**Background**

Our customers are machine builders. They fit small air cylinders into their own machines to clamp, lift, stop and locate parts. For very short moves they now add a separate guide, because the tool must not turn, and they lack the room for it. We need a compact double-acting pneumatic cylinder, 32 mm bore and 5 mm stroke, with a tool face that stays square.

**Goals**

- Lift 30 kg at 6 bar, arriving at up to 160 mm/s. Move 3 kg at 500 mm/s. Stop both at either end without outside shock absorbers.
- Hold the tool within 0.5 degree about the stroke axis, under 1 N m and a side load of 65 N at the tool face.
- Work the type 8 slot switches that customers stock, from three sides.

**Constraints**

- At most 60 x 60 mm in section, 75 mm long when retracted, and 500 g.
- Filtered compressed air, 1 to 10 bar; -20 to 80 °C.
- Two G1/8 ports to ISO 228 on one side, for fittings with 15 mm collars.
- Rear mounting: four M6 threads on a 32 mm square and a central 6 mm H9 locating hole, 4 mm deep. Front mounting: two M6 threads on a diagonal of the same square.
- Tool face: two M5 threads and two 5 mm H8 dowel holes on a 19.8 mm square, round a 17 mm H9 centring recess.
- 5,000 a year.

We saw, turn, mill, grind, press and mould plastics and rubber in house, and we assemble and leak-test. Regular suppliers cover extrusions, castings, forgings, headed parts, heat treatment, plating and standard components.

## Design

## What 30 kg and 5 mm ask for

1. **Force.** A 32 mm bore has 804 mm², which gives 483 N at 6 bar and 804 N at 10 bar. 30 kg weighs 294 N, so 189 N is left for friction and acceleration. The piston drives the tool directly.
2. **Stops.** 3 kg at 0.5 m/s carries 0.375 J, and 30 kg at 0.16 m/s carries 0.384 J. With the moving parts, each stop must take 0.4 J, plus the work of the air and of the load's weight while it gives.

## Everything outside the bore goes in the corners

3. **Two guide rods inside the body keep the tool square.** They stand on one diagonal of the 32 mm square, 22.6 mm from the axis. Each sees 1 N m / (2 x 22.6 mm) = 22 N.
   - A hexagonal piston rod would be simpler, but the edges of a 12 mm hexagon bear only 3.5 mm from the middle of each face. With 0.1 mm of play it turns 1.65 degrees; the guide rods turn 0.25.
   - Guides outside a 50 mm body need about 14 mm more on each side for a 10 mm bush and its walls. That makes 78 mm, against the 60 allowed.
4. **Hollow flange screws clamp the caps and carry the mounting threads.** The sides hold switch slots and ports, so clamping and mounting must share the corners. Each screw is M10 x 1 outside and M6 inside, and customers get steel threads. Four hold the rear cap. Two hold the front cap, because the guide rods take its other corners.
5. **The body is a barrel between two caps.** A blind-bored body would save one seam, but its mounting threads would be in aluminium and its far stop face would lie at the bottom of a bore. With two caps, both stop faces are open to the tool. The barrel is 50 mm square and 21.5 mm long, and each cap is 14 mm thick. The caps are 49.7 mm square, which leaves a small, even ledge at each seam.
6. **The body is aluminium 6063-T6.** Barrel and caps hold about 70 cm³: 190 g in aluminium, 540 g in steel, which alone breaks the mass limit. The thinnest barrel wall under pressure is 1.6 mm, beside the M10 threads. At 10 bar it sees about 1 MPa x 16 / 1.6 = 10 MPa.

## A piston that seals, guides and stops in 14.1 mm

7. **Two moulded halves lie back to back round a ring magnet.** Each is a 2 mm stainless disc carrying one polyurethane moulding, with a sealing lip, half the guide band and a buffer. A turned piston needs two seal grooves and a guide groove of 4 mm, four lands of 1.5 mm and two 3.9 mm buffers: 25.8 mm. The unit would then be 77.2 mm long, over the limit.
8. **The buffers are elastic.** An adjustable air cushion uses up stroke, and there are only 5 mm. The buffer is 3.9 mm thick over the disc's rim. I estimate that it gives 0.94 mm at 10 bar, with a peak of 3.2 kN, still to be tested. Its top is parted into six pads, so air reaches the whole piston face at the start of a stroke.
9. **The piston rod is 12 mm, stainless 303.** An M6 screw at 8 N m pulls about 7 kN and presses the discs on the rod's shoulder: 7,000 N / 52 mm² = 135 MPa, against yields near 190 MPa in the rod and 230 MPa in the disc. A 10 mm rod with the same pilot would leave about 19 mm² and 370 MPa. The return force at 6 bar is 691 mm² x 0.6 MPa = 415 N.

## Guiding the tool face

10. **Each 8 mm guide rod runs in a 12 mm long PTFE-lined bush, and the piston rod in an 8 mm one.** Extended, a guide rod still fills its whole bush. If the two guide rods took everything, each would see 33 + 22 = 55 N. Its M4 stud, without help from the shoulder, would bend most at the start of its thread: 55 N x 5.8 mm / 3.04 mm³ = 105 MPa, against about 190 MPa yield.
11. **A 10 mm aluminium yoke plate joins the three rods.** It is 6082-T6, which yields at about 250 MPa: in a full blow the piston rod presses it with up to 194 MPa, and 6063-T6 can yield from 170. Its centre screw lies 0.9 mm under the tool face and the guide nuts 0.5 mm. Retracted, the plate stands 6 mm off the cap, which lets a 4 mm spanner hold the piston rod.

## Air, switches and hoses

12. **Each cap has its own port, 7.5 mm from its end face.** A 15 mm collar therefore crosses the seam by 1 mm, so the cap's port face stands 0.2 mm over the barrel's. A 4 mm duct and a 3 mm hole lead to the chamber. At 500 mm/s the air there moves at 804 x 500 / 7.1 = 57 m/s.
13. **Six T-slots run through caps, barrel and plate.** Switches slide in from either end, and their cables lie in the slots. A switch is much longer than the stroke, so the two end switches use different slots. The unit itself has no cable. An outside 5/2 valve with exhaust throttles sets the speed.

## How each piece is made

- **Barrel, caps, yoke plate:** sawn from three extruded profiles, so the slots need no milling; then turned, milled, drilled and anodised. The port band is milled on the caps only. Cast caps would need sealing against pores.
- **Flange screws, 30,000 a year:** cold headed, thread rolled, drilled, tapped, hardened to class 8.8 and zinc plated.
- **Piston rod and guide rods:** turned from stainless 303 and ground.
- **Piston discs:** blanked and pressed from 304 strip, which does not short the magnet.
- **Piston seals:** injection moulded over the primed discs.
- **Bought:** bushes, rod seal with wiper, O-rings, magnet, M6 screws, washers, slotted nuts and shipping plugs.

## Order of assembly

1. Press the three bushes into the front cap, snap in the rod seal, and fit an O-ring to each cap.
2. Stack front half, magnet, rear half and washer on the rod; tighten the piston screw to 8 N m with thread locker.
3. Screw the barrel to the rear cap.
4. Grease the bore and slide in the piston past the lead-in.
5. Fit the front cap with its two screws.
6. Fit the guide rods loosely to the plate and slide them in.
7. Tighten the centre screw, then the guide nuts with the plate retracted, so that the rods line up. A 4 mm key through the hollow rear screw behind it holds each guide rod. Use thread locker on all three.
8. Test for leaks, stroke the unit at 1 bar, and plug the ports.

For service the plate comes off first, because its 9 mm holes do not pass the key for the front flange screws.

## Check against the brief

- **30 kg at 6 bar:** met, 483 N against 294 N.
- **Speeds and stops:** 0.4 J per end, to be tested. I estimate 165 MPa in the disc at 10 bar. Less 0.7 kN of air, a 3.2 kN blow on the way in adds 2.5 kN to the 7 kN of the screws. That presses the rod's shoulder with up to 183 MPa and the plate, on 49 mm² at the rod's other end, with up to 194 MPa. The shoulder is within 4% of its 190 MPa yield, on an estimated blow, so it isn't shown to hold: the rod needs bar with a higher certified yield. The plate yields at about 250 MPa.
- **0.5 degree:** met; 0.08 degree at 0.03 mm of play, and 0.25 at 0.1 mm.
- **1 N m and 65 N:** 105 MPa of bending in the studs, against about 190 MPa. The pull of the guide nuts comes on top, so their torque must be worked out before this is met; bush wear to be tested.
- **Switches:** slots fit on three sides; the field in them is to be tested.
- **Section:** met, 50 x 52 mm against 60 x 60. **Length:** met, 65.5 mm against 75.
- **Mass:** met, about 400 g against 500.
- **5,000 a year:** the processes are ours or our regular suppliers'; output and tool costs are still to be worked out.
- **1 to 10 bar:** the barrel wall holds, at 10 MPa against a yield from 170; the full blow at 10 bar is to be tested, and movement at 1 bar is tested on every unit.
- **-20 to 80 °C:** to be tested. In a full blow at 10 bar and 80 °C, I estimate 0.26 mm between the piston lip and the cap's spigot, which is 3.1 mm long; a spigot of 3.3 mm would leave only 0.06 mm. That gap rests on an estimate and stays open: if the lip can touch, the barrel must grow to give thicker buffers, and 9.5 mm of length is free. At -20 °C the buffers are stiffer, and the harder blow has yet to be calculated. The blow at 80 °C moves the piston 2.25 - 0.26 = 1.99 mm into the buffer, but on the way in its screw has only 1.65 mm to the floor of the rear cap's well, and would strike it. The well must become 0.6 mm deeper, which the model does not yet show.
- **Ports, mounting and tool face:** met in size, with G1/8 ports, M6 on 32 mm, and M5 and 5 mm dowel holes on 19.8 mm, but with two limits that the buyer has yet to agree to. The front M6 threads take studs, since a 10 mm screw head does not pass the plate. A centring collar deeper than 0.9 mm must be hollow, to clear the centre screw.

Two hazards stay open. Instructions for the user must be written to state both, and we must ask the buyer whether customers will fit the guard and the lock. The 6 mm gap behind the plate is a pinch point, which the user's machine must guard. Without air, only friction holds the load, so a load that could sink onto someone needs a mechanical lock; air trapped by a check valve would leak away past the piston. The model has no mechanical lock.

design.py (build123d, millimetres) builds the pieces and their assembly, and ends with product, the parts list, where each made piece names the folder of its shop programs. Its other words: bodies: what moves as one, the first standing still; joins: how the copies of a body hold; joints: a tree, each at 0 in the pose drawn; loose: taken away before the rest moves; stops: copies that meet at the end of a range; order: each copy with the way it comes from, and how far; show: about six seconds of the product at work; in_place: wound, tied or threaded where it sits; carries: the load of its use; yearly: how many are made in a year; spec: the ratings, loads, sizes and flows of such a product; drives: what moves each axis; tools: tool points with their payload.

FILE: design.py
"""Guided compact air cylinder: double acting, 32 mm bore, 5 mm stroke, magnetic piston, elastic end buffers."""
import math

from build123d import *


# Axis
BORE = 32
STROKE = 5
WORK_BAR = 6
MAX_BAR = 10

# Extruded profiles of barrel, caps and yoke plate
BARREL_W = 50
BARREL_L = 21.5
CAP_W = 49.7
CAP_L = 14
BARREL_R = 11
CAP_R = BARREL_R - (BARREL_W - CAP_W) / 2
PLATE_W = 49.5
PLATE_T = 10
PLATE_R = 8.5
PLATE_GAP = 6  # retracted; a pinch point, which the user's machine guards
BAND_H = 1.8  # on the barrel
BAND_ROOT = 20
BAND_TOP = 18.5
PROFILE_R = 0.3
TUMBLED_R = 0.2  # the edges of the end faces
EDGE = 0.3

# T-slots for type 8 proximity switches, a pair on each of three sides
SLOT_SIDES = (-90, 0, 90)
SLOT_PITCH = 9
SLOT_FLOOR = 20
SLOT_W = 6.7
SLOT_H = 3.5
SLOT_MOUTH = 5.4

# Corners: flange screws on one diagonal, guide rods on the other
CORNER_SQUARE = 32
CORNER = CORNER_SQUARE / 2
SCREW_CORNERS = [(CORNER, -CORNER), (-CORNER, CORNER)]
GUIDE_CORNERS = [(-CORNER, -CORNER), (CORNER, CORNER)]
ALL_CORNERS = SCREW_CORNERS + GUIDE_CORNERS
POCKET_D = 16.2
POCKET_DEPTH = 7.5
POCKET_OPEN = 14.2
SCREW_HOLE = 10.5

# Flange screws, class 8.8, hollow, with the M6 mounting thread inside
HEAD_D = 15.5
HEAD_H = 7.3
HEAD_EDGE = 0.8
SOCKET_AF = 10.1  # takes a 10 mm hexagon key
SOCKET_DEPTH = 4
SOCKET_MOUTH, SOCKET_CONE, SOCKET_SINK = 13, 10, 0.9
THREAD_SINK = 0.6
SCREW_D, SCREW_PITCH = 10, 1
SCREW_L = 16.5
SCREW_NECK = 4
SCREW_BLANK = SCREW_D - 0.65 * SCREW_PITCH
SCREW_POINT = 0.6
M6, M6_PITCH = 6, 1
M6_CORE = M6 - M6_PITCH

# Barrel
CHANNEL_D = SCREW_D - SCREW_PITCH
CHANNEL_THREAD = 12.5
LEAD_L, LEAD_R = 1.2, 0.5  # the mouth of this lead-in is wider than the free lips

# Caps: the spigot has a groove for an O-ring 30 x 1, beyond the barrel's lead-in, and a seat that the piston's buffer lands in
BAND_STEP = 0.5
SPIGOT_D = BORE - 0.06
SPIGOT_L, SPIGOT_EDGE = 3.1, 0.15  # ends short of the piston's lip, also while the buffer is squashed
ORING_ID, ORING_CORD = 30, 1
GROOVE_D = 30.45
GROOVE_W = 1.3
GROOVE_AT = LEAD_L
LANDING_D, LANDING_DEPTH, LANDING_EDGE = 28.4, 1.9, 0.5
CAP_TOTAL = CAP_L + SPIGOT_L
LANDING = CAP_TOTAL - LANDING_DEPTH

# Ports, G1/8 to ISO 228, and their drillings to the chambers
PORT_D, PORT_PITCH, PORT_CORE = 9.728, 0.907, 8.8
PORT_AT = 7.5
PORT_THREAD, PORT_DEPTH = 8, 10
PORT_PROUD = 0.2  # a cap's milled band stands over the barrel's, so that a fitting's 15 mm collar clears the seam
PORT_FACE = BARREL_W / 2 + BAND_H + PORT_PROUD
BAND_STOCK = 0.3  # milled off the caps' profile
DUCT_D, DUCT_DEPTH = 4, 16
AIR_D, AIR_AT = 3, 12.6  # from the duct into the chamber, beside the buffer
DRILL_POINT = 140

# Rear cap
LOCATE_D, LOCATE_DEPTH = 6, 4  # H9 centring hole
WELL_D, WELL_FLOOR = 12, 11  # room for the piston screw

# Front cap
ROD_BUSH_D, ROD_BUSH_L = 14, 8  # wrapped bush to ISO 3547
ROD_BUSH_SEAT = ROD_BUSH_L + 0.25
ROD_CLEAR = 12.5
SEAL_D, SEAL_L = 18, 4.5
SEAL_MOUTH, SEAL_LAND = 16.5, 1.2  # the land keeps the seal in its groove
GUIDE_BUSH_D = 10
GUIDE_BUSH_L, GUIDE_BUSH_SEAT = 12, 11.5
BUSH_PRESS = 0.04  # the bushes are so much over their H7 seats

# Piston: two stepped discs of non-magnetic steel, each in a polyurethane moulding of 90 Shore A, round a ring magnet
DISC_D, DISC_T = 27, 2
DISC_HOLE = 8.1
DISC_HUB = 13
DISC_STEP = 1.15
DISC_BEND = DISC_T
MAGNET_D, MAGNET_ID, MAGNET_T = 24, 19, 2
PISTON_T = BARREL_L - 2 * (LANDING - CAP_L) - STROKE
SKIN_TOP, SKIN_D, SKIN_EDGE = 3.75, 28.4, 0.5
COLLAR_D, COLLAR_FOOT = 11.6, 12.2  # seals on the piston rod, and leaves the disc's hub bare for rod and washer
LIP_D, LIP_TOP, LIP_ROOT, LIP_LAND = 32.8, 2.9, 0.9, 0.5
LIP_TIP_D, LIP_BEVEL = 32.2, 0.5  # the bevel leads the lip into the bore, and keeps the mould's flash off the sealing edge
LIP_T, LIP_TIP_T = 0.7, 0.5
SEAL_DRAFT = 0.05
GUIDE_BAND_D = 31.8
MAGNET_SEAT = MAGNET_D + 0.6
RIB_D, RIB_GRIP, RIBS = 1.6, 0.2, 6
BEAD_D, BEAD_W, BEAD_H = 26, 0.8, 0.25  # the rims of the discs squeeze the two beads together
# Buffer: a ring 3.9 thick over the disc, whose top is parted into six pads by air gaps
BUFFER_ID, BUFFER_D = 13.6, 24.4  # at its foot
PAD_ID, PAD_D = 14.6, 22.6
PADS, PAD_GAP, PAD_H = 6, 1.5, 1.5
PAD_AT = (PAD_ID + PAD_D) / 4
DIMPLE_D, DIMPLE_DEPTH = 2.4, 0.5  # keeps the gate's mark under the stop face
PISTON_SCREW_L = 16

# Piston rod
ROD_NOMINAL = 12
ROD_D = ROD_NOMINAL - 0.03  # f8
PILOT_D, PILOT_L = 8, 2 * DISC_T - 0.5  # shorter than the discs, so that the screw clamps them
SHOULDER_EDGE, SHOULDER_LEAD = 0.25, 0.5  # lead-in for the piston's collar
FLATS_AF, FLATS_L = 10, 4.2  # for a flat spanner, 4 mm thick; they stay clear of the wiper
NECK_D, NECK_LEAD = 11.2, 1  # the flats lie on a neck that is under the free bore of the rod seal, and a cone leads the lip on
YOKE_THREAD, YOKE_DRILL = 12.5, 14
PISTON_THREAD, PISTON_DRILL = 15.5, 17
RELIEF_D, RELIEF_L = 6.2, 6.5  # leaves the piston screw a length to stretch
ROD_EDGE = 0.5

# Guide rods
GUIDE_NOMINAL = 8
GUIDE_D = GUIDE_NOMINAL - 0.03  # f8
GUIDE_L = 24
STUD_D, STUD_PITCH = 4, 0.7
STUD_L, STUD_THREAD = 9.7, 5.5
STUD_POINT = 0.5
KEY_AF, KEY_DEPTH = 4.05, 4  # in the tail, for a 4 mm hexagon key, which comes in through the hollow rear screw
KEY_PILOT, KEY_DRILL, KEY_MOUTH = 4.2, 5.5, 5

# Yoke plate: the tool face has a 17 H9 centring recess, two M5 threads and two 5 H8 dowel holes
RECESS_D, RECESS_DEPTH, RECESS_EDGE = 17, 6.5, 0.5
CENTRE_HOLE = 6.6
TOOL_SQUARE = 19.8
TOOL = TOOL_SQUARE / 2
DOWEL_HOLES = [(TOOL, -TOOL), (-TOOL, TOOL)]
TAPPED_HOLES = [(-TOOL, -TOOL), (TOOL, TOOL)]
DOWEL_D = 5
M5, M5_PITCH = 5, 0.8
ACCESS_D = 9
NUT_SEAT_D = 8.5  # for a slotted round nut DIN 546 M4, which a forked driver turns
NUT_SEAT_DEPTH = 4
STUD_HOLE = 4.2
PLATE_EDGE = 0.15

# Bought parts
BOLT_AF, BOLT_HEAD = 10, 4
BOLT_L = 16
CAP_HEAD_D, CAP_HEAD_H, CAP_HEAD_KEY, CAP_HEAD_SOCKET = 10, 6, 5, 3.3
WASHER_D, WASHER_ID, WASHER_T = 12, 6.4, 1.6
NUT_D, NUT_H, NUT_SLOT, NUT_SLOT_DEPTH = 8, 3.5, 1.4, 1.2
NUT_TURNS = (-15, 90)
PLUG_D, PLUG_T, PLUG_WALL = 13.2, 0.8, 0.7
PLUG_L, PLUG_TIP = 6, 8.6
PLUG_PULL = 12

# Heights above the rear face, retracted
Z_BARREL = CAP_L
Z_FRONT = 2 * CAP_L + BARREL_L
Z_PISTON = LANDING + PISTON_T / 2
Z_ROD = Z_PISTON + DISC_T
Z_PLATE = Z_FRONT + PLATE_GAP
Z_TOOL = Z_PLATE + PLATE_T
Z_PORTS = (PORT_AT, Z_FRONT - PORT_AT)
ROD_L = Z_PLATE - Z_ROD

UP = (Align.CENTER, Align.CENTER, Align.MIN)


def band_outline(width, height):
    """The port band on the -y side of a section; it reaches 1 mm into the section."""
    root, top, side = BAND_ROOT / 2, BAND_TOP / 2, -width / 2
    with BuildSketch() as band:
        Polygon((-root, side + 1), (-root, side), (-top, side - height), (top, side - height), (root, side), (root, side + 1), align=None)
        fillet(band.vertices().group_by(Axis.Y)[0], PROFILE_R)
    return band.sketch


def profile(width, radius, band=0):
    """A rounded square with six T-slots, and a port band of that height."""
    port_band = band_outline(width, band) if band else None
    with BuildSketch() as slots:
        with GridLocations(SLOT_PITCH, 0, 2, 1):
            Rectangle(SLOT_W, SLOT_H, align=(Align.CENTER, Align.MIN))
            Rectangle(SLOT_MOUTH, width / 2, align=(Align.CENTER, Align.MIN))
    with BuildSketch() as section:
        RectangleRounded(width, width, radius)
        for side in SLOT_SIDES:
            add(Rot(0, 0, side) * Pos(0, SLOT_FLOOR) * slots.sketch, mode=Mode.SUBTRACT)
        fillet([v for v in section.vertices() if min(abs(v.X), abs(v.Y)) < SLOT_PITCH], PROFILE_R)
        if band:
            add(port_band)
    return section.sketch


def barrel_profile():
    return profile(BARREL_W, BARREL_R, BAND_H)


def cap_profile():
    return profile(CAP_W, CAP_R, PORT_FACE + BAND_STOCK - CAP_W / 2)


def plate_profile():
    return profile(PLATE_W, PLATE_R)


def rim(part, end):
    """The outer edges of the lowest (0) or highest (-1) face."""
    return part.faces().sort_by(Axis.Z)[end].outer_wire().edges()


def turned(points):
    """A solid of revolution about z, from its (radius, z) outline."""
    with BuildPart() as body:
        with BuildSketch(Plane.XZ):
            Polygon(*points, align=None)
        revolve(axis=Axis.Z)
    return body.part


def drill_tip(d):
    return d / 2 / math.tan(math.radians(DRILL_POINT / 2))


def blind_hole(d, depth, thread_d=None, thread_depth=0):
    """A drilled hole from z = 0 along +z, with its point; a tapped one has a countersunk mouth."""
    end = [(d / 2, depth), (0, depth + drill_tip(d))]
    if not thread_d:
        return turned([(0, 0), (d / 2, 0), *end])
    r = thread_d / 2
    return turned([(0, 0), (r + EDGE, 0), (r, EDGE), (r, thread_depth), (d / 2, thread_depth), *end])


def through_hole(d, length, edge_below, edge_above):
    """A hole from z = 0 to length, with a chamfer at each mouth that has one."""
    r = d / 2
    below = [(r + edge_below, 0), (r, edge_below)] if edge_below else [(r, 0)]
    above = [(r, length - edge_above), (r + edge_above, length)] if edge_above else [(r, length)]
    return turned([(0, 0), *below, *above, (0, length)])


def make_barrel():
    r = BORE / 2
    section = barrel_profile()
    bore = turned([(0, 0), (r + LEAD_R, 0), (r, LEAD_L), (r, BARREL_L - LEAD_L), (r + LEAD_R, BARREL_L), (0, BARREL_L)])
    tapped_through = through_hole(SCREW_D, BARREL_L, PLATE_EDGE, PLATE_EDGE)
    tapped_rear = through_hole(SCREW_D, CHANNEL_THREAD, PLATE_EDGE, 0)
    channel = through_hole(CHANNEL_D, BARREL_L, 0, EDGE)
    with BuildPart() as barrel:
        extrude(section, amount=BARREL_L)
        fillet(rim(barrel, 0) + rim(barrel, -1), TUMBLED_R)
        add(bore, mode=Mode.SUBTRACT)
        with Locations(*SCREW_CORNERS):
            add(tapped_through, mode=Mode.SUBTRACT)
        with Locations(*GUIDE_CORNERS):
            add(channel, mode=Mode.SUBTRACT)
            add(tapped_rear, mode=Mode.SUBTRACT)
    return barrel.part


def cap(screw_corners):
    """What both caps share. The outer face is z = 0, and the spigot points to +z."""
    r, groove, landing = SPIGOT_D / 2, CAP_L + GROOVE_AT, LANDING_D / 2
    section = cap_profile()
    spigot = turned([(0, CAP_L), (r, CAP_L), (r, groove), (GROOVE_D / 2, groove), (GROOVE_D / 2, groove + GROOVE_W), (r, groove + GROOVE_W),
                     (r, CAP_TOTAL - SPIGOT_EDGE), (r - SPIGOT_EDGE, CAP_TOTAL), (landing + LANDING_EDGE, CAP_TOTAL),
                     (landing, CAP_TOTAL - LANDING_EDGE), (landing, LANDING), (0, LANDING)])
    port, duct = blind_hole(PORT_CORE, PORT_DEPTH, PORT_D, PORT_THREAD), blind_hole(DUCT_D, DUCT_DEPTH)
    air_hole = blind_hole(AIR_D, LANDING - PORT_AT)
    out = (POCKET_OPEN + POCKET_D / 2) / CORNER
    with BuildPart() as body:
        extrude(section, amount=CAP_L)
        fillet(rim(body, 0), TUMBLED_R)
        # The band is faced for the fitting, and set back from the mounting face
        split(bisect_by=Plane((0, -PORT_FACE, 0), z_dir=(0, 1, 0)))
        with Locations((0, -CAP_W / 2, 0)):
            Box(CAP_W, CAP_W, BAND_STEP, align=(Align.CENTER, Align.MAX, Align.MIN), mode=Mode.SUBTRACT)
        # Pockets for the screw heads, open to the corners
        with BuildSketch():
            with Locations(*screw_corners):
                Circle(POCKET_D / 2)
            with Locations(*[(x * out, y * out) for x, y in screw_corners]):
                Rectangle(POCKET_D, POCKET_D)
        extrude(amount=POCKET_DEPTH, mode=Mode.SUBTRACT)
        with Locations(*screw_corners):
            Cylinder(SCREW_HOLE / 2, CAP_L, align=UP, mode=Mode.SUBTRACT)
        add(spigot)
        with Locations(Plane((0, -PORT_FACE, PORT_AT), z_dir=(0, 1, 0))):
            add(port, mode=Mode.SUBTRACT)
            add(duct, mode=Mode.SUBTRACT)
        with Locations(Plane((0, -AIR_AT, LANDING), z_dir=(0, 0, -1))):
            add(air_hole, mode=Mode.SUBTRACT)
    return body.part


def make_rear_cap():
    blank = cap(ALL_CORNERS)
    well = through_hole(WELL_D, LANDING - WELL_FLOOR, 0, EDGE)
    locating_hole = through_hole(LOCATE_D, LOCATE_DEPTH, EDGE, 0)
    with BuildPart() as body:
        add(blank)
        with Locations((0, 0, WELL_FLOOR)):
            add(well, mode=Mode.SUBTRACT)
        add(locating_hole, mode=Mode.SUBTRACT)
    return body.part


# The front cap is fitted turned over, which swaps its diagonals
FRONT_SCREWS, FRONT_GUIDES = GUIDE_CORNERS, SCREW_CORNERS


def make_front_cap():
    blank = cap(FRONT_SCREWS)
    mouth, seat = SEAL_MOUTH / 2, ROD_BUSH_D / 2
    floor, shoulder = SEAL_LAND + SEAL_L, LANDING - ROD_BUSH_SEAT
    gland = turned([(0, 0), (mouth + EDGE, 0), (mouth, EDGE), (mouth, SEAL_LAND), (SEAL_D / 2, SEAL_LAND), (SEAL_D / 2, floor),
                    (ROD_CLEAR / 2, floor), (ROD_CLEAR / 2, shoulder), (seat, shoulder), (seat, LANDING - EDGE),
                    (seat + EDGE, LANDING), (0, LANDING)])
    bush_seat = through_hole(GUIDE_BUSH_D, GUIDE_BUSH_SEAT, EDGE, 0)
    with BuildPart() as body:
        add(blank)
        add(gland, mode=Mode.SUBTRACT)
        with Locations(*FRONT_GUIDES):
            add(bush_seat, mode=Mode.SUBTRACT)
            Cylinder(CHANNEL_D / 2, CAP_L, align=UP, mode=Mode.SUBTRACT)
    return body.part


def make_yoke_plate():
    section = plate_profile()
    recess = through_hole(RECESS_D, RECESS_DEPTH, 0, RECESS_EDGE)
    nut_seat = through_hole(NUT_SEAT_D, NUT_SEAT_DEPTH, 0, PLATE_EDGE)
    plain = [([(0, 0)], through_hole(CENTRE_HOLE, PLATE_T, PLATE_EDGE, 0)),
             (GUIDE_CORNERS, through_hole(STUD_HOLE, PLATE_T, RECESS_EDGE, 0)),
             (SCREW_CORNERS, through_hole(ACCESS_D, PLATE_T, PLATE_EDGE, PLATE_EDGE)),
             (DOWEL_HOLES, through_hole(DOWEL_D, PLATE_T, PLATE_EDGE, PLATE_EDGE)),
             (TAPPED_HOLES, through_hole(M5, PLATE_T, EDGE, EDGE))]
    with BuildPart() as plate:
        extrude(section, amount=PLATE_T)
        fillet(rim(plate, 0) + rim(plate, -1), TUMBLED_R)
        with Locations((0, 0, PLATE_T - RECESS_DEPTH)):
            add(recess, mode=Mode.SUBTRACT)
        with Locations(*[(x, y, PLATE_T - NUT_SEAT_DEPTH) for x, y in GUIDE_CORNERS]):
            add(nut_seat, mode=Mode.SUBTRACT)
        for places, hole in plain:
            with Locations(*places):
                add(hole, mode=Mode.SUBTRACT)
    return plate.part


def socket_outline():
    """The twelve-point socket: two hexagons, 30 degrees apart."""
    tip, root = SOCKET_AF / 2 / math.cos(math.radians(30)), SOCKET_AF / 2 / math.cos(math.radians(15))
    return [((root if k % 2 else tip) * math.cos(math.radians(15 * k)), (root if k % 2 else tip) * math.sin(math.radians(15 * k))) for k in range(24)]


def make_flange_screw():
    head, shank, neck = HEAD_D / 2, SCREW_D / 2, SCREW_BLANK / 2
    body = turned([(0, -SCREW_L), (shank - SCREW_POINT, -SCREW_L), (shank, SCREW_POINT - SCREW_L), (shank, -SCREW_NECK), (neck, -SCREW_NECK),
                   (neck, -EDGE), (neck + EDGE, 0), (head - EDGE, 0), (head, EDGE), (head, HEAD_H), (0, HEAD_H)])
    mounting_thread = through_hole(M6, SCREW_L + HEAD_H - SOCKET_DEPTH, 0, THREAD_SINK)
    with BuildPart() as screw:
        add(body)
        fillet(rim(screw, -1), HEAD_EDGE)
        with Locations((0, 0, HEAD_H - SOCKET_SINK)):
            Cone(SOCKET_CONE / 2, SOCKET_MOUTH / 2, SOCKET_SINK, align=UP, mode=Mode.SUBTRACT)
        with BuildSketch(Plane.XY.offset(HEAD_H)):
            Polygon(*socket_outline(), align=None)
        extrude(amount=-SOCKET_DEPTH, mode=Mode.SUBTRACT)
        with Locations((0, 0, -SCREW_L)):
            add(mounting_thread, mode=Mode.SUBTRACT)
    return screw.part


def make_piston_rod():
    """The shoulder for the piston is z = 0."""
    r, pilot, neck = ROD_D / 2, PILOT_D / 2, NECK_D / 2
    body = turned([(0, -PILOT_L), (pilot - EDGE, -PILOT_L), (pilot, EDGE - PILOT_L), (pilot, 0), (r - SHOULDER_EDGE, 0), (r, SHOULDER_LEAD),
                   (r, ROD_L - FLATS_L - NECK_LEAD), (neck, ROD_L - FLATS_L), (neck, ROD_L - EDGE), (neck - EDGE, ROD_L), (0, ROD_L)])
    piston_thread, yoke_thread = blind_hole(M6_CORE, PISTON_DRILL, M6, PISTON_THREAD), blind_hole(M6_CORE, YOKE_DRILL, M6, YOKE_THREAD)
    relief = blind_hole(RELIEF_D, RELIEF_L)
    with BuildPart() as rod:
        add(body)
        with Locations(Plane.XY.offset(-PILOT_L)):
            add(piston_thread, mode=Mode.SUBTRACT)
            add(relief, mode=Mode.SUBTRACT)
        with Locations(Plane((0, 0, ROD_L), z_dir=(0, 0, -1))):
            add(yoke_thread, mode=Mode.SUBTRACT)
        # Spanner flats
        with Locations((0, 0, ROD_L - FLATS_L)):
            with GridLocations(0, FLATS_AF + ROD_D, 1, 2):
                Box(ROD_D, ROD_D, FLATS_L, align=UP, mode=Mode.SUBTRACT)
    return rod.part


def make_guide_rod():
    """The shoulder that bears on the yoke plate is z = 0."""
    r, stud, pilot, mouth = GUIDE_D / 2, STUD_D / 2, KEY_PILOT / 2, KEY_MOUTH / 2
    key_hole = turned([(0, 0), (mouth, 0), (pilot, mouth - pilot), (pilot, KEY_DRILL), (0, KEY_DRILL + drill_tip(KEY_PILOT))])
    with BuildPart() as rod:
        with BuildSketch(Plane.XZ):
            Polygon((0, -GUIDE_L), (r - ROD_EDGE, -GUIDE_L), (r, 2 * ROD_EDGE - GUIDE_L), (r, -EDGE), (r - EDGE, 0),
                    (stud, 0), (stud, STUD_L - STUD_POINT), (stud - STUD_POINT, STUD_L), (0, STUD_L), align=None)
        revolve(axis=Axis.Z)
        # The socket by which the rod is held while its nut is turned
        with Locations((0, 0, -GUIDE_L)):
            add(key_hole, mode=Mode.SUBTRACT)
        with BuildSketch(Plane.XY.offset(-GUIDE_L)):
            RegularPolygon(KEY_AF / 2, 6, major_radius=False)
        extrude(amount=KEY_DEPTH, mode=Mode.SUBTRACT)
    return rod.part


STEP_ANGLE = math.degrees(math.acos(1 - DISC_STEP / (2 * DISC_BEND + DISC_T)))


def disc_face(z, r0, r1):
    """One face of the piston disc from radius r0 to r1: the hub at height z, two bends, the rim."""
    with BuildLine() as face:
        hub = Line((r0, z), (DISC_HUB / 2, z))
        rise = JernArc(hub @ 1, hub % 1, DISC_BEND + DISC_T - z, STEP_ANGLE)
        fall = JernArc(rise @ 1, rise % 1, DISC_BEND + z, -STEP_ANGLE)
        Line(fall @ 1, (r1, z + DISC_STEP))
    return face.line


def make_piston_disc():
    """The piston's middle plane is z = 0."""
    hole, rim = DISC_HOLE / 2, DISC_D / 2
    faces = [disc_face(z, hole, rim) for z in (0, DISC_T)]
    with BuildPart() as disc:
        with BuildSketch(Plane.XZ):
            with BuildLine():
                add(faces)
                Line((hole, 0), (hole, DISC_T))
                Line((rim, DISC_STEP), (rim, DISC_STEP + DISC_T))
            make_face()
        revolve(axis=Axis.Z)
    return disc.part


def seal_outline():
    """The piston seal's (radius, z) outline, drawn over its disc."""
    collar, foot, skin, tip, band = COLLAR_D / 2, COLLAR_FOOT / 2, SKIN_D / 2, LIP_TIP_D / 2, GUIDE_BAND_D / 2
    bead, seat, pad_top, in_rim = BEAD_D / 2, MAGNET_SEAT / 2, PISTON_T / 2, DISC_STEP + DISC_T / 2
    rod_collar = [(foot, DISC_T / 2), (foot, DISC_T), (collar, SKIN_TOP - 2 * EDGE), (collar, SKIN_TOP - EDGE), (collar + EDGE, SKIN_TOP)]
    buffer = [(BUFFER_ID / 2, SKIN_TOP), (PAD_ID / 2, pad_top), (PAD_D / 2, pad_top), (BUFFER_D / 2, SKIN_TOP)]
    lip_groove = [(skin - SKIN_EDGE, SKIN_TOP), (skin, SKIN_TOP - SKIN_EDGE), (skin + SEAL_DRAFT, LIP_ROOT), (band - LIP_T, LIP_ROOT)]
    lip_and_band = [(tip - LIP_TIP_T, LIP_TOP), (tip, LIP_TOP), (LIP_D / 2, LIP_TOP - LIP_BEVEL),
                    (LIP_D / 2 - SEAL_DRAFT, LIP_TOP - LIP_BEVEL - LIP_LAND), (band, LIP_ROOT), (band - SEAL_DRAFT, 0)]
    sealing_bead = [(bead + BEAD_W / 2, 0), (bead + BEAD_W / 4, -BEAD_H), (bead - BEAD_W / 4, -BEAD_H), (bead - BEAD_W / 2, 0)]
    magnet_seat = [(seat + SEAL_DRAFT, 0), (seat, DISC_STEP), (seat, in_rim), (MAGNET_ID / 2, in_rim), (DISC_HUB / 2, DISC_T / 2)]
    return rod_collar + buffer + lip_groove + lip_and_band + sealing_bead + magnet_seat


def make_piston_seal():
    body, disc = turned(seal_outline()), make_piston_disc()
    with BuildPart() as seal:
        add(body)
        # Ribs that hold the magnet
        with PolarLocations(MAGNET_D / 2 - RIB_GRIP + RIB_D / 2, RIBS):
            Cylinder(RIB_D / 2, DISC_STEP, align=UP)
        # Air gaps between the buffer pads
        with Locations((0, 0, PISTON_T / 2 - PAD_H)):
            with PolarLocations(PAD_AT, PADS, start_angle=180 / PADS):
                Box(PAD_D - PAD_ID, PAD_GAP, PAD_H, align=UP, mode=Mode.SUBTRACT)
        with Locations((PAD_AT, 0, PISTON_T / 2 - DIMPLE_DEPTH)):
            Cylinder(DIMPLE_D / 2, DIMPLE_DEPTH, align=UP, mode=Mode.SUBTRACT)
        add(disc, mode=Mode.SUBTRACT)
    return seal.part


def ring(outside, inside, length, edge=0):
    with BuildPart() as body:
        Cylinder(outside / 2, length, align=UP)
        Cylinder(inside / 2, length, align=UP, mode=Mode.SUBTRACT)
        if edge:
            chamfer(body.edges().filter_by(GeomType.CIRCLE), edge)
    return body.part


def make_ring_magnet():
    return ring(MAGNET_D, MAGNET_ID, MAGNET_T)


def make_rod_bush():
    return ring(ROD_BUSH_D + BUSH_PRESS, ROD_NOMINAL, ROD_BUSH_L, EDGE)


def make_guide_bush():
    return ring(GUIDE_BUSH_D + BUSH_PRESS, GUIDE_NOMINAL, GUIDE_BUSH_L, EDGE)


def make_washer():
    return ring(WASHER_D, WASHER_ID, WASHER_T)


def make_cap_o_ring():
    with BuildPart() as o_ring:
        Torus((ORING_ID + ORING_CORD) / 2, ORING_CORD / 2)
    return o_ring.part


def make_rod_seal():
    """A U-ring, lips toward the piston at z = 0, with a wiper that stands out of the cap."""
    rod, groove, mouth, face = ROD_NOMINAL / 2, SEAL_D / 2, SEAL_MOUTH / 2, SEAL_L + SEAL_LAND
    with BuildPart() as seal:
        with BuildSketch(Plane.XZ):
            Polygon((rod - 0.3, 0.6), (rod + 0.5, 0), (rod + 1.3, 2), (groove - 1.3, 2), (groove - 0.5, 0), (groove + 0.3, 0.6),
                    (groove, 2.5), (groove, SEAL_L), (mouth - 0.1, SEAL_L), (mouth - 0.1, face - 0.3), (rod + 1.3, face - 0.3),
                    (rod + 0.4, face + 0.5), (rod - 0.15, face + 0.5), (rod + 0.3, SEAL_L), (rod + 0.3, 2.5), align=None)
        revolve(axis=Axis.Z)
    return seal.part


def make_centre_screw():
    corner = BOLT_AF / 2 / math.cos(math.radians(30))
    crown = turned([(0, 0), (corner + 1, 0), (corner + 1, BOLT_HEAD - 1.1), (BOLT_AF / 2 - 0.15, BOLT_HEAD), (0, BOLT_HEAD)])
    shank = turned([(0, -BOLT_L), (M6 / 2 - SCREW_POINT, -BOLT_L), (M6 / 2, SCREW_POINT - BOLT_L), (M6 / 2, 0), (0, 0)])
    with BuildPart() as screw:
        with BuildSketch():
            RegularPolygon(corner, 6)
        extrude(amount=BOLT_HEAD)
        add(crown, mode=Mode.INTERSECT)
        add(shank)
    return screw.part


def make_piston_screw():
    head, shank = CAP_HEAD_D / 2, M6 / 2
    body = turned([(0, -PISTON_SCREW_L), (shank - SCREW_POINT, -PISTON_SCREW_L), (shank, SCREW_POINT - PISTON_SCREW_L), (shank, 0),
                   (head, 0), (head, CAP_HEAD_H - SCREW_POINT), (head - SCREW_POINT, CAP_HEAD_H), (0, CAP_HEAD_H)])
    with BuildPart() as screw:
        add(body)
        with BuildSketch(Plane.XY.offset(CAP_HEAD_H)):
            RegularPolygon(CAP_HEAD_KEY / 2, 6, major_radius=False)
        extrude(amount=-CAP_HEAD_SOCKET, mode=Mode.SUBTRACT)
    return screw.part


def make_slotted_nut():
    thread = through_hole(STUD_D, NUT_H, 0, EDGE)
    with BuildPart() as nut:
        Cylinder(NUT_D / 2, NUT_H, align=UP)
        chamfer(nut.edges().filter_by(GeomType.CIRCLE).sort_by(Axis.Z)[-1], EDGE)
        add(thread, mode=Mode.SUBTRACT)
        with Locations((0, 0, NUT_H - NUT_SLOT_DEPTH)):
            Box(2 * NUT_D, NUT_SLOT, NUT_SLOT_DEPTH, align=UP, mode=Mode.SUBTRACT)
    return nut.part


def make_port_plug():
    """A tapered cup for a G1/8 port; its flange lies on z = 0."""
    neck, tip = PORT_D / 2, PLUG_TIP / 2
    with BuildPart() as plug:
        with BuildSketch(Plane.XZ):
            Polygon((0, -PLUG_L), (tip, -PLUG_L), (neck, -PLUG_L / 2), (neck, 0),
                    (PLUG_D / 2 - EDGE, 0), (PLUG_D / 2, EDGE), (PLUG_D / 2, PLUG_T - EDGE), (PLUG_D / 2 - EDGE, PLUG_T),
                    (neck - PLUG_WALL + EDGE, PLUG_T), (neck - PLUG_WALL, PLUG_T - EDGE), (neck - PLUG_WALL, -PLUG_L / 2),
                    (tip - PLUG_WALL, PLUG_WALL - PLUG_L), (0, PLUG_WALL - PLUG_L), align=None)
        revolve(axis=Axis.Z)
    return plug.part


if __name__ == "__main__":
    flange_screw, guide_rod, guide_bush, slotted_nut = make_flange_screw(), make_guide_rod(), make_guide_bush(), make_slotted_nut()
    piston_disc, piston_seal, o_ring, port_plug, washer = make_piston_disc(), make_piston_seal(), make_cap_o_ring(), make_port_plug(), make_washer()
    OVER = (0, 180, 0)
    z_groove = CAP_L + GROOVE_AT + GROOVE_W / 2
    z_recess = Z_TOOL - RECESS_DEPTH
    assembly = Compound(children=[
        Location((0, 0, 0)) * make_rear_cap(),  # Rear cap-1
        Location((0, 0, Z_BARREL)) * make_barrel(),  # Barrel-1
        Location((0, 0, Z_FRONT), OVER) * make_front_cap(),  # Front cap-1
        *[Location((x, y, POCKET_DEPTH), OVER) * flange_screw for x, y in ALL_CORNERS],  # Flange screw
        *[Location((x, y, Z_FRONT - POCKET_DEPTH)) * flange_screw for x, y in SCREW_CORNERS],  # Flange screw
        *[Location((0, 0, z)) * o_ring for z in (z_groove, Z_FRONT - z_groove)],  # Cap O-ring
        Location((0, 0, Z_FRONT - LANDING + ROD_BUSH_SEAT - ROD_BUSH_L)) * make_rod_bush(),  # Rod bush-1
        Location((0, 0, Z_FRONT - SEAL_LAND - SEAL_L)) * make_rod_seal(),  # Rod seal-1
        *[Location((x, y, Z_FRONT - GUIDE_BUSH_SEAT)) * guide_bush for x, y in GUIDE_CORNERS],  # Guide bush
        *[Location((0, -PORT_FACE, z), (90, 0, 0)) * port_plug for z in Z_PORTS],  # Port plug
        Location((0, 0, Z_ROD)) * make_piston_rod(),  # Piston rod-1
        Location((0, 0, Z_PISTON)) * piston_disc,  # Piston disc-1
        Location((0, 0, Z_PISTON), OVER) * piston_disc,  # Piston disc-2
        Location((0, 0, Z_PISTON)) * piston_seal,  # Piston seal-1
        Location((0, 0, Z_PISTON), OVER) * piston_seal,  # Piston seal-2
        Location((0, 0, Z_PISTON - MAGNET_T / 2)) * make_ring_magnet(),  # Ring magnet-1
        Location((0, 0, Z_PISTON - DISC_T - WASHER_T), OVER) * make_piston_screw(),  # Piston screw-1
        Location((0, 0, Z_PLATE)) * make_yoke_plate(),  # Yoke plate-1
        *[Location((x, y, Z_PLATE)) * guide_rod for x, y in GUIDE_CORNERS],  # Guide rod
        *[Location((x, y, Z_TOOL - NUT_SEAT_DEPTH), (0, 0, turn)) * slotted_nut for (x, y), turn in zip(GUIDE_CORNERS, NUT_TURNS)],  # Slotted nut
        Location((0, 0, z_recess)) * washer,  # Washer-1
        Location((0, 0, Z_PISTON - DISC_T), OVER) * washer,  # Washer-2
        Location((0, 0, z_recess + WASHER_T), (0, 0, 30)) * make_centre_screw(),  # Centre screw-1
    ])


def thread(male, d, pitch, z0, z1, at=(0, 0)):
    return {"male": male, "d": d, "pitch": pitch, "from": [*at, z0], "to": [*at, z1]}


PISTON_AREA = math.pi / 4 * BORE ** 2
WORK_FORCE, MAX_FORCE = (round(PISTON_AREA * bar / 10) for bar in (WORK_BAR, MAX_BAR))
PORT = {"male": False, "d": PORT_D, "pitch": PORT_PITCH, "from": [0, -PORT_FACE, PORT_AT], "to": [0, PORT_THREAD - PORT_FACE, PORT_AT]}
ABOVE, BELOW, AHEAD = [0, 0, 1], [0, 0, -1], [0, -1, 0]
ALLOY = "aluminium 6063-T6"

product = {
    "name": "Guided compact pneumatic cylinder, 32 mm bore, 5 mm stroke",
    "yearly": 5000,
    "pieces": {
        "Barrel": {"folder": "barrel", "material": ALLOY, "finish": "anodised aluminium",
                   "threads": [thread(False, SCREW_D, SCREW_PITCH, 0, BARREL_L, at) for at in SCREW_CORNERS]
                   + [thread(False, SCREW_D, SCREW_PITCH, 0, CHANNEL_THREAD, at) for at in GUIDE_CORNERS]},
        "Rear cap": {"folder": "rear_cap", "material": ALLOY, "finish": "anodised aluminium", "threads": [PORT]},
        "Front cap": {"folder": "front_cap", "material": ALLOY, "finish": "anodised aluminium", "threads": [PORT]},
        "Yoke plate": {"folder": "yoke_plate", "material": "aluminium 6082-T6", "finish": "anodised aluminium",
                       "threads": [thread(False, M5, M5_PITCH, PLATE_T, 0, at) for at in TAPPED_HOLES]},
        "Flange screw": {"folder": "flange_screw", "material": "bolt steel 23MnB4", "finish": "zinc steel",
                         "threads": [thread(True, SCREW_D, SCREW_PITCH, -SCREW_NECK, -SCREW_L), thread(False, M6, M6_PITCH, HEAD_H - SOCKET_DEPTH, -SCREW_L)]},
        "Piston rod": {"folder": "piston_rod", "material": "stainless steel 303", "finish": "stainless steel",
                       "threads": [thread(False, M6, M6_PITCH, RELIEF_L - PILOT_L, PISTON_THREAD - PILOT_L),
                                   thread(False, M6, M6_PITCH, ROD_L, ROD_L - YOKE_THREAD)]},
        "Guide rod": {"folder": "guide_rod", "material": "stainless steel 303", "finish": "stainless steel",
                      "threads": [thread(True, STUD_D, STUD_PITCH, STUD_L - STUD_THREAD, STUD_L)]},
        "Piston disc": {"folder": "piston_disc", "material": "stainless steel 304", "finish": "stainless steel"},
        "Piston seal": {"folder": "piston_seal", "material": "TPU", "finish": "#1f7a4d plastic"},
        "Ring magnet": {"bought": "ring magnet 24 x 19 x 2, sintered NdFeB N42H, nickel plated, axially magnetised", "material": "NdFeB", "finish": "nickel", "grams": 2.5},
        "Rod bush": {"bought": "plain bearing bush 12 x 14 x 8, wrapped bronze, PTFE-lined, ISO 3547", "material": "bronze", "finish": "bronze", "grams": 2.5},
        "Guide bush": {"bought": "plain bearing bush 8 x 10 x 12, wrapped bronze, PTFE-lined, ISO 3547", "material": "bronze", "finish": "bronze", "grams": 2.6},
        "Rod seal": {"bought": "pneumatic rod seal with wiper 12 x 18 x 4.5, polyurethane", "material": "TPU", "finish": "#1f7a4d plastic", "grams": 0.9},
        "Cap O-ring": {"bought": f"ORING {ORING_ID}x{ORING_CORD}", "material": "rubber NBR", "finish": "black rubber"},
        # The plugs are translucent yellow
        "Port plug": {"bought": "tapered shipping plug for G1/8", "material": "LDPE", "finish": "#cfc74e plastic", "grams": 0.2},
        # Both M6 screws are class 8.8, tightened to 8 N m (7 kN), on hardened washers of 300 HV
        "Piston screw": {"bought": f"ISO4762 M6x{PISTON_SCREW_L}"},
        "Centre screw": {"bought": f"ISO4017 M6x{BOLT_L}", "finish": "zinc steel"},
        "Washer": {"bought": "ISO7089 M6", "finish": "zinc steel"},
        "Slotted nut": {"bought": "slotted round nut DIN 546 M4", "material": "steel", "finish": "zinc steel", "grams": 0.9,
                        "threads": [thread(False, STUD_D, STUD_PITCH, 0, NUT_H)]},
    },
    "bodies": {
        "housing": ["Rear cap-1", "Barrel-1", "Front cap-1"],
        "slide": ["Piston rod-1", "Piston disc-1", "Piston disc-2", "Piston seal-1", "Piston seal-2", "Ring magnet-1", "Piston screw-1",
                  "Yoke plate-1", "Guide rod-1", "Guide rod-2", "Slotted nut-1", "Slotted nut-2", "Washer-1", "Washer-2", "Centre screw-1"],
        "rear plug": ["Port plug-1"],
        "front plug": ["Port plug-2"],
    },
    "joins": [["Rod bush-1", "Front cap-1", "press"], ["Guide bush-1", "Front cap-1", "press"], ["Guide bush-2", "Front cap-1", "press"],
              ["Rod seal-1", "Front cap-1", "snap"], ["Piston seal-1", "Piston disc-1", "overmould"], ["Piston seal-2", "Piston disc-2", "overmould"],
              # Anaerobic thread locker
              ["Piston screw-1", "Piston rod-1", "glue"], ["Centre screw-1", "Piston rod-1", "glue"],
              ["Slotted nut-1", "Guide rod-1", "glue"], ["Slotted nut-2", "Guide rod-2", "glue"]],
    "joints": [
        {"name": "stroke", "type": "slide", "on": "housing", "moves": "slide", "at": [0, 0, Z_PLATE], "axis": ABOVE, "range": [0, STROKE]},
        # The shipping plugs stick in the ports, and are pulled out before the air is connected
        *[{"name": name, "type": "slide", "on": "housing", "moves": name, "at": [0, -PORT_FACE, z], "axis": AHEAD, "range": [0, PLUG_PULL], "loose": True}
          for name, z in zip(("rear plug", "front plug"), Z_PORTS)],
    ],
    # The stops are the buffers of the piston seals; each end takes 0.4 J and the work of the air while it gives
    "stops": [{"joint": "stroke", "at": 0, "between": ["Piston seal-2", "Rear cap-1"]},
              {"joint": "stroke", "at": STROKE, "between": ["Piston seal-1", "Front cap-1"]}],
    # Supply: compressed air at 1 to 10 bar from an outside 5/2 valve; the rear port drives out, the front port drives in.
    # There is no electric rail and no cable: the user's switches in the T-slots sense the ring magnet.
    # The forces are those of the out stroke at 6 and 10 bar, before friction; the rod takes 14% off them on the way in
    "drives": [{"joint": "stroke", "by": ["Barrel-1", "Piston seal-2"], "rated": WORK_FORCE, "peak": MAX_FORCE, "speed": 500, "brake": False}],
    # Full speed holds for tools up to 3 kg; for the sake of the stops, the full payload is throttled to 160 mm/s
    "tools": [{"on": "Yoke plate-1", "at": [0, 0, Z_TOOL], "payload_kg": 30}],
    # The O-rings are stretched over their spigots, and the rod seal is folded into its groove
    "order": [
        {"put": ["Rear cap-1"]},
        {"put": ["Cap O-ring-1"], "from": ABOVE, "travel": 10},
        {"put": ["Barrel-1"], "from": ABOVE, "travel": 15},
        {"put": [f"Flange screw-{n}" for n in (1, 2, 3, 4)], "from": BELOW, "travel": 30},
        {"group": "piston", "steps": [
            {"put": ["Piston rod-1"]},
            {"group": "front half", "steps": [{"put": ["Piston disc-1"]}, {"put": ["Piston seal-1"], "in_place": "poured"}]},
            {"put": ["@front half"], "from": BELOW, "travel": 15},
            {"put": ["Ring magnet-1"], "from": BELOW, "travel": 10},
            {"group": "rear half", "steps": [{"put": ["Piston disc-2"]}, {"put": ["Piston seal-2"], "in_place": "poured"}]},
            {"put": ["@rear half"], "from": BELOW, "travel": 15},
            {"put": ["Washer-2"], "from": BELOW, "travel": 10},
            {"put": ["Piston screw-1"], "from": BELOW, "travel": 25}]},
        {"put": ["@piston"], "from": ABOVE, "travel": 25},
        {"group": "bearing cap", "steps": [
            {"put": ["Front cap-1"]},
            {"put": ["Rod bush-1"], "from": BELOW, "travel": 15},
            {"put": ["Guide bush-1", "Guide bush-2"], "from": ABOVE, "travel": 15},
            {"put": ["Rod seal-1"], "from": ABOVE, "travel": 10},
            {"put": ["Cap O-ring-2"], "from": BELOW, "travel": 10}]},
        {"put": ["@bearing cap"], "from": ABOVE, "travel": 30},
        {"put": ["Flange screw-5", "Flange screw-6"], "from": ABOVE, "travel": 30},
        {"group": "yoke", "steps": [
            {"put": ["Yoke plate-1"]},
            {"put": ["Guide rod-1", "Guide rod-2"], "from": BELOW, "travel": 15},
            {"put": ["Slotted nut-1", "Slotted nut-2"], "from": ABOVE, "travel": 10}]},
        # The nuts get their last turn after the centre screw, with the plate retracted, so that the rods line up in their bushes;
        # a hexagon key through the rear flange screw holds each rod meanwhile
        {"put": ["@yoke"], "from": ABOVE, "travel": 30},
        {"group": "screw with washer", "steps": [{"put": ["Centre screw-1"]}, {"put": ["Washer-1"], "from": BELOW, "travel": 20}]},
        {"put": ["@screw with washer"], "from": ABOVE, "travel": 25},
        {"put": ["Port plug-1", "Port plug-2"], "from": AHEAD, "travel": PLUG_PULL},
    ],
    "show": [{"move": {"rear plug": PLUG_PULL, "front plug": PLUG_PULL}, "seconds": 1},
             *[{"move": {"stroke": end}, "seconds": 0.8} for end in (STROKE, 0) * 3]],
    "carries": [{"on": ["Yoke plate-1"], "newtons": WORK_FORCE}],
    "spec": {
        "size": [BARREL_W, BARREL_W / 2 + PORT_FACE, Z_TOOL],
        "grams": 400,
        # The square of mounting holes is that of the M6 threads in the four rear flange screws
        "mates": [["Rear cap-1", "G1/8"], ["Front cap-1", "G1/8"], ["Flange screw-1", "M6"], ["Yoke plate-1", "M5"], ["Rear cap-1", f"holes {CORNER_SQUARE}"]],
        "work": [{"drive": "stroke", "by": "fluid", "out": "stroke", "travel": STROKE, "newtons": round(0.6 * WORK_FORCE), "rated": WORK_FORCE}],
        "loads": [{"in": "Barrel-1", "bar": MAX_BAR}, {"on": "Yoke plate-1", "newtons": MAX_FORCE, "way": BELOW},
                  {"on": "Yoke plate-1", "newtons": 65, "way": [1, 0, 0]}],
        # Each port feeds its own chamber, across the whole face of the piston
        "flows": [{"of": "air", "bar": MAX_BAR, "in": [0, 1 - PORT_FACE, Z_PORTS[0]], "out": [0, AIR_AT, CAP_TOTAL + STROKE / 2],
                   "open": {"rear plug": PLUG_PULL, "stroke": STROKE}, "bore": AIR_D},
                  {"of": "air", "bar": MAX_BAR, "in": [0, 1 - PORT_FACE, Z_PORTS[1]], "out": [0, AIR_AT, Z_FRONT - CAP_TOTAL - STROKE / 2],
                   "open": {"front plug": PLUG_PULL}, "bore": AIR_D}],
    },
}
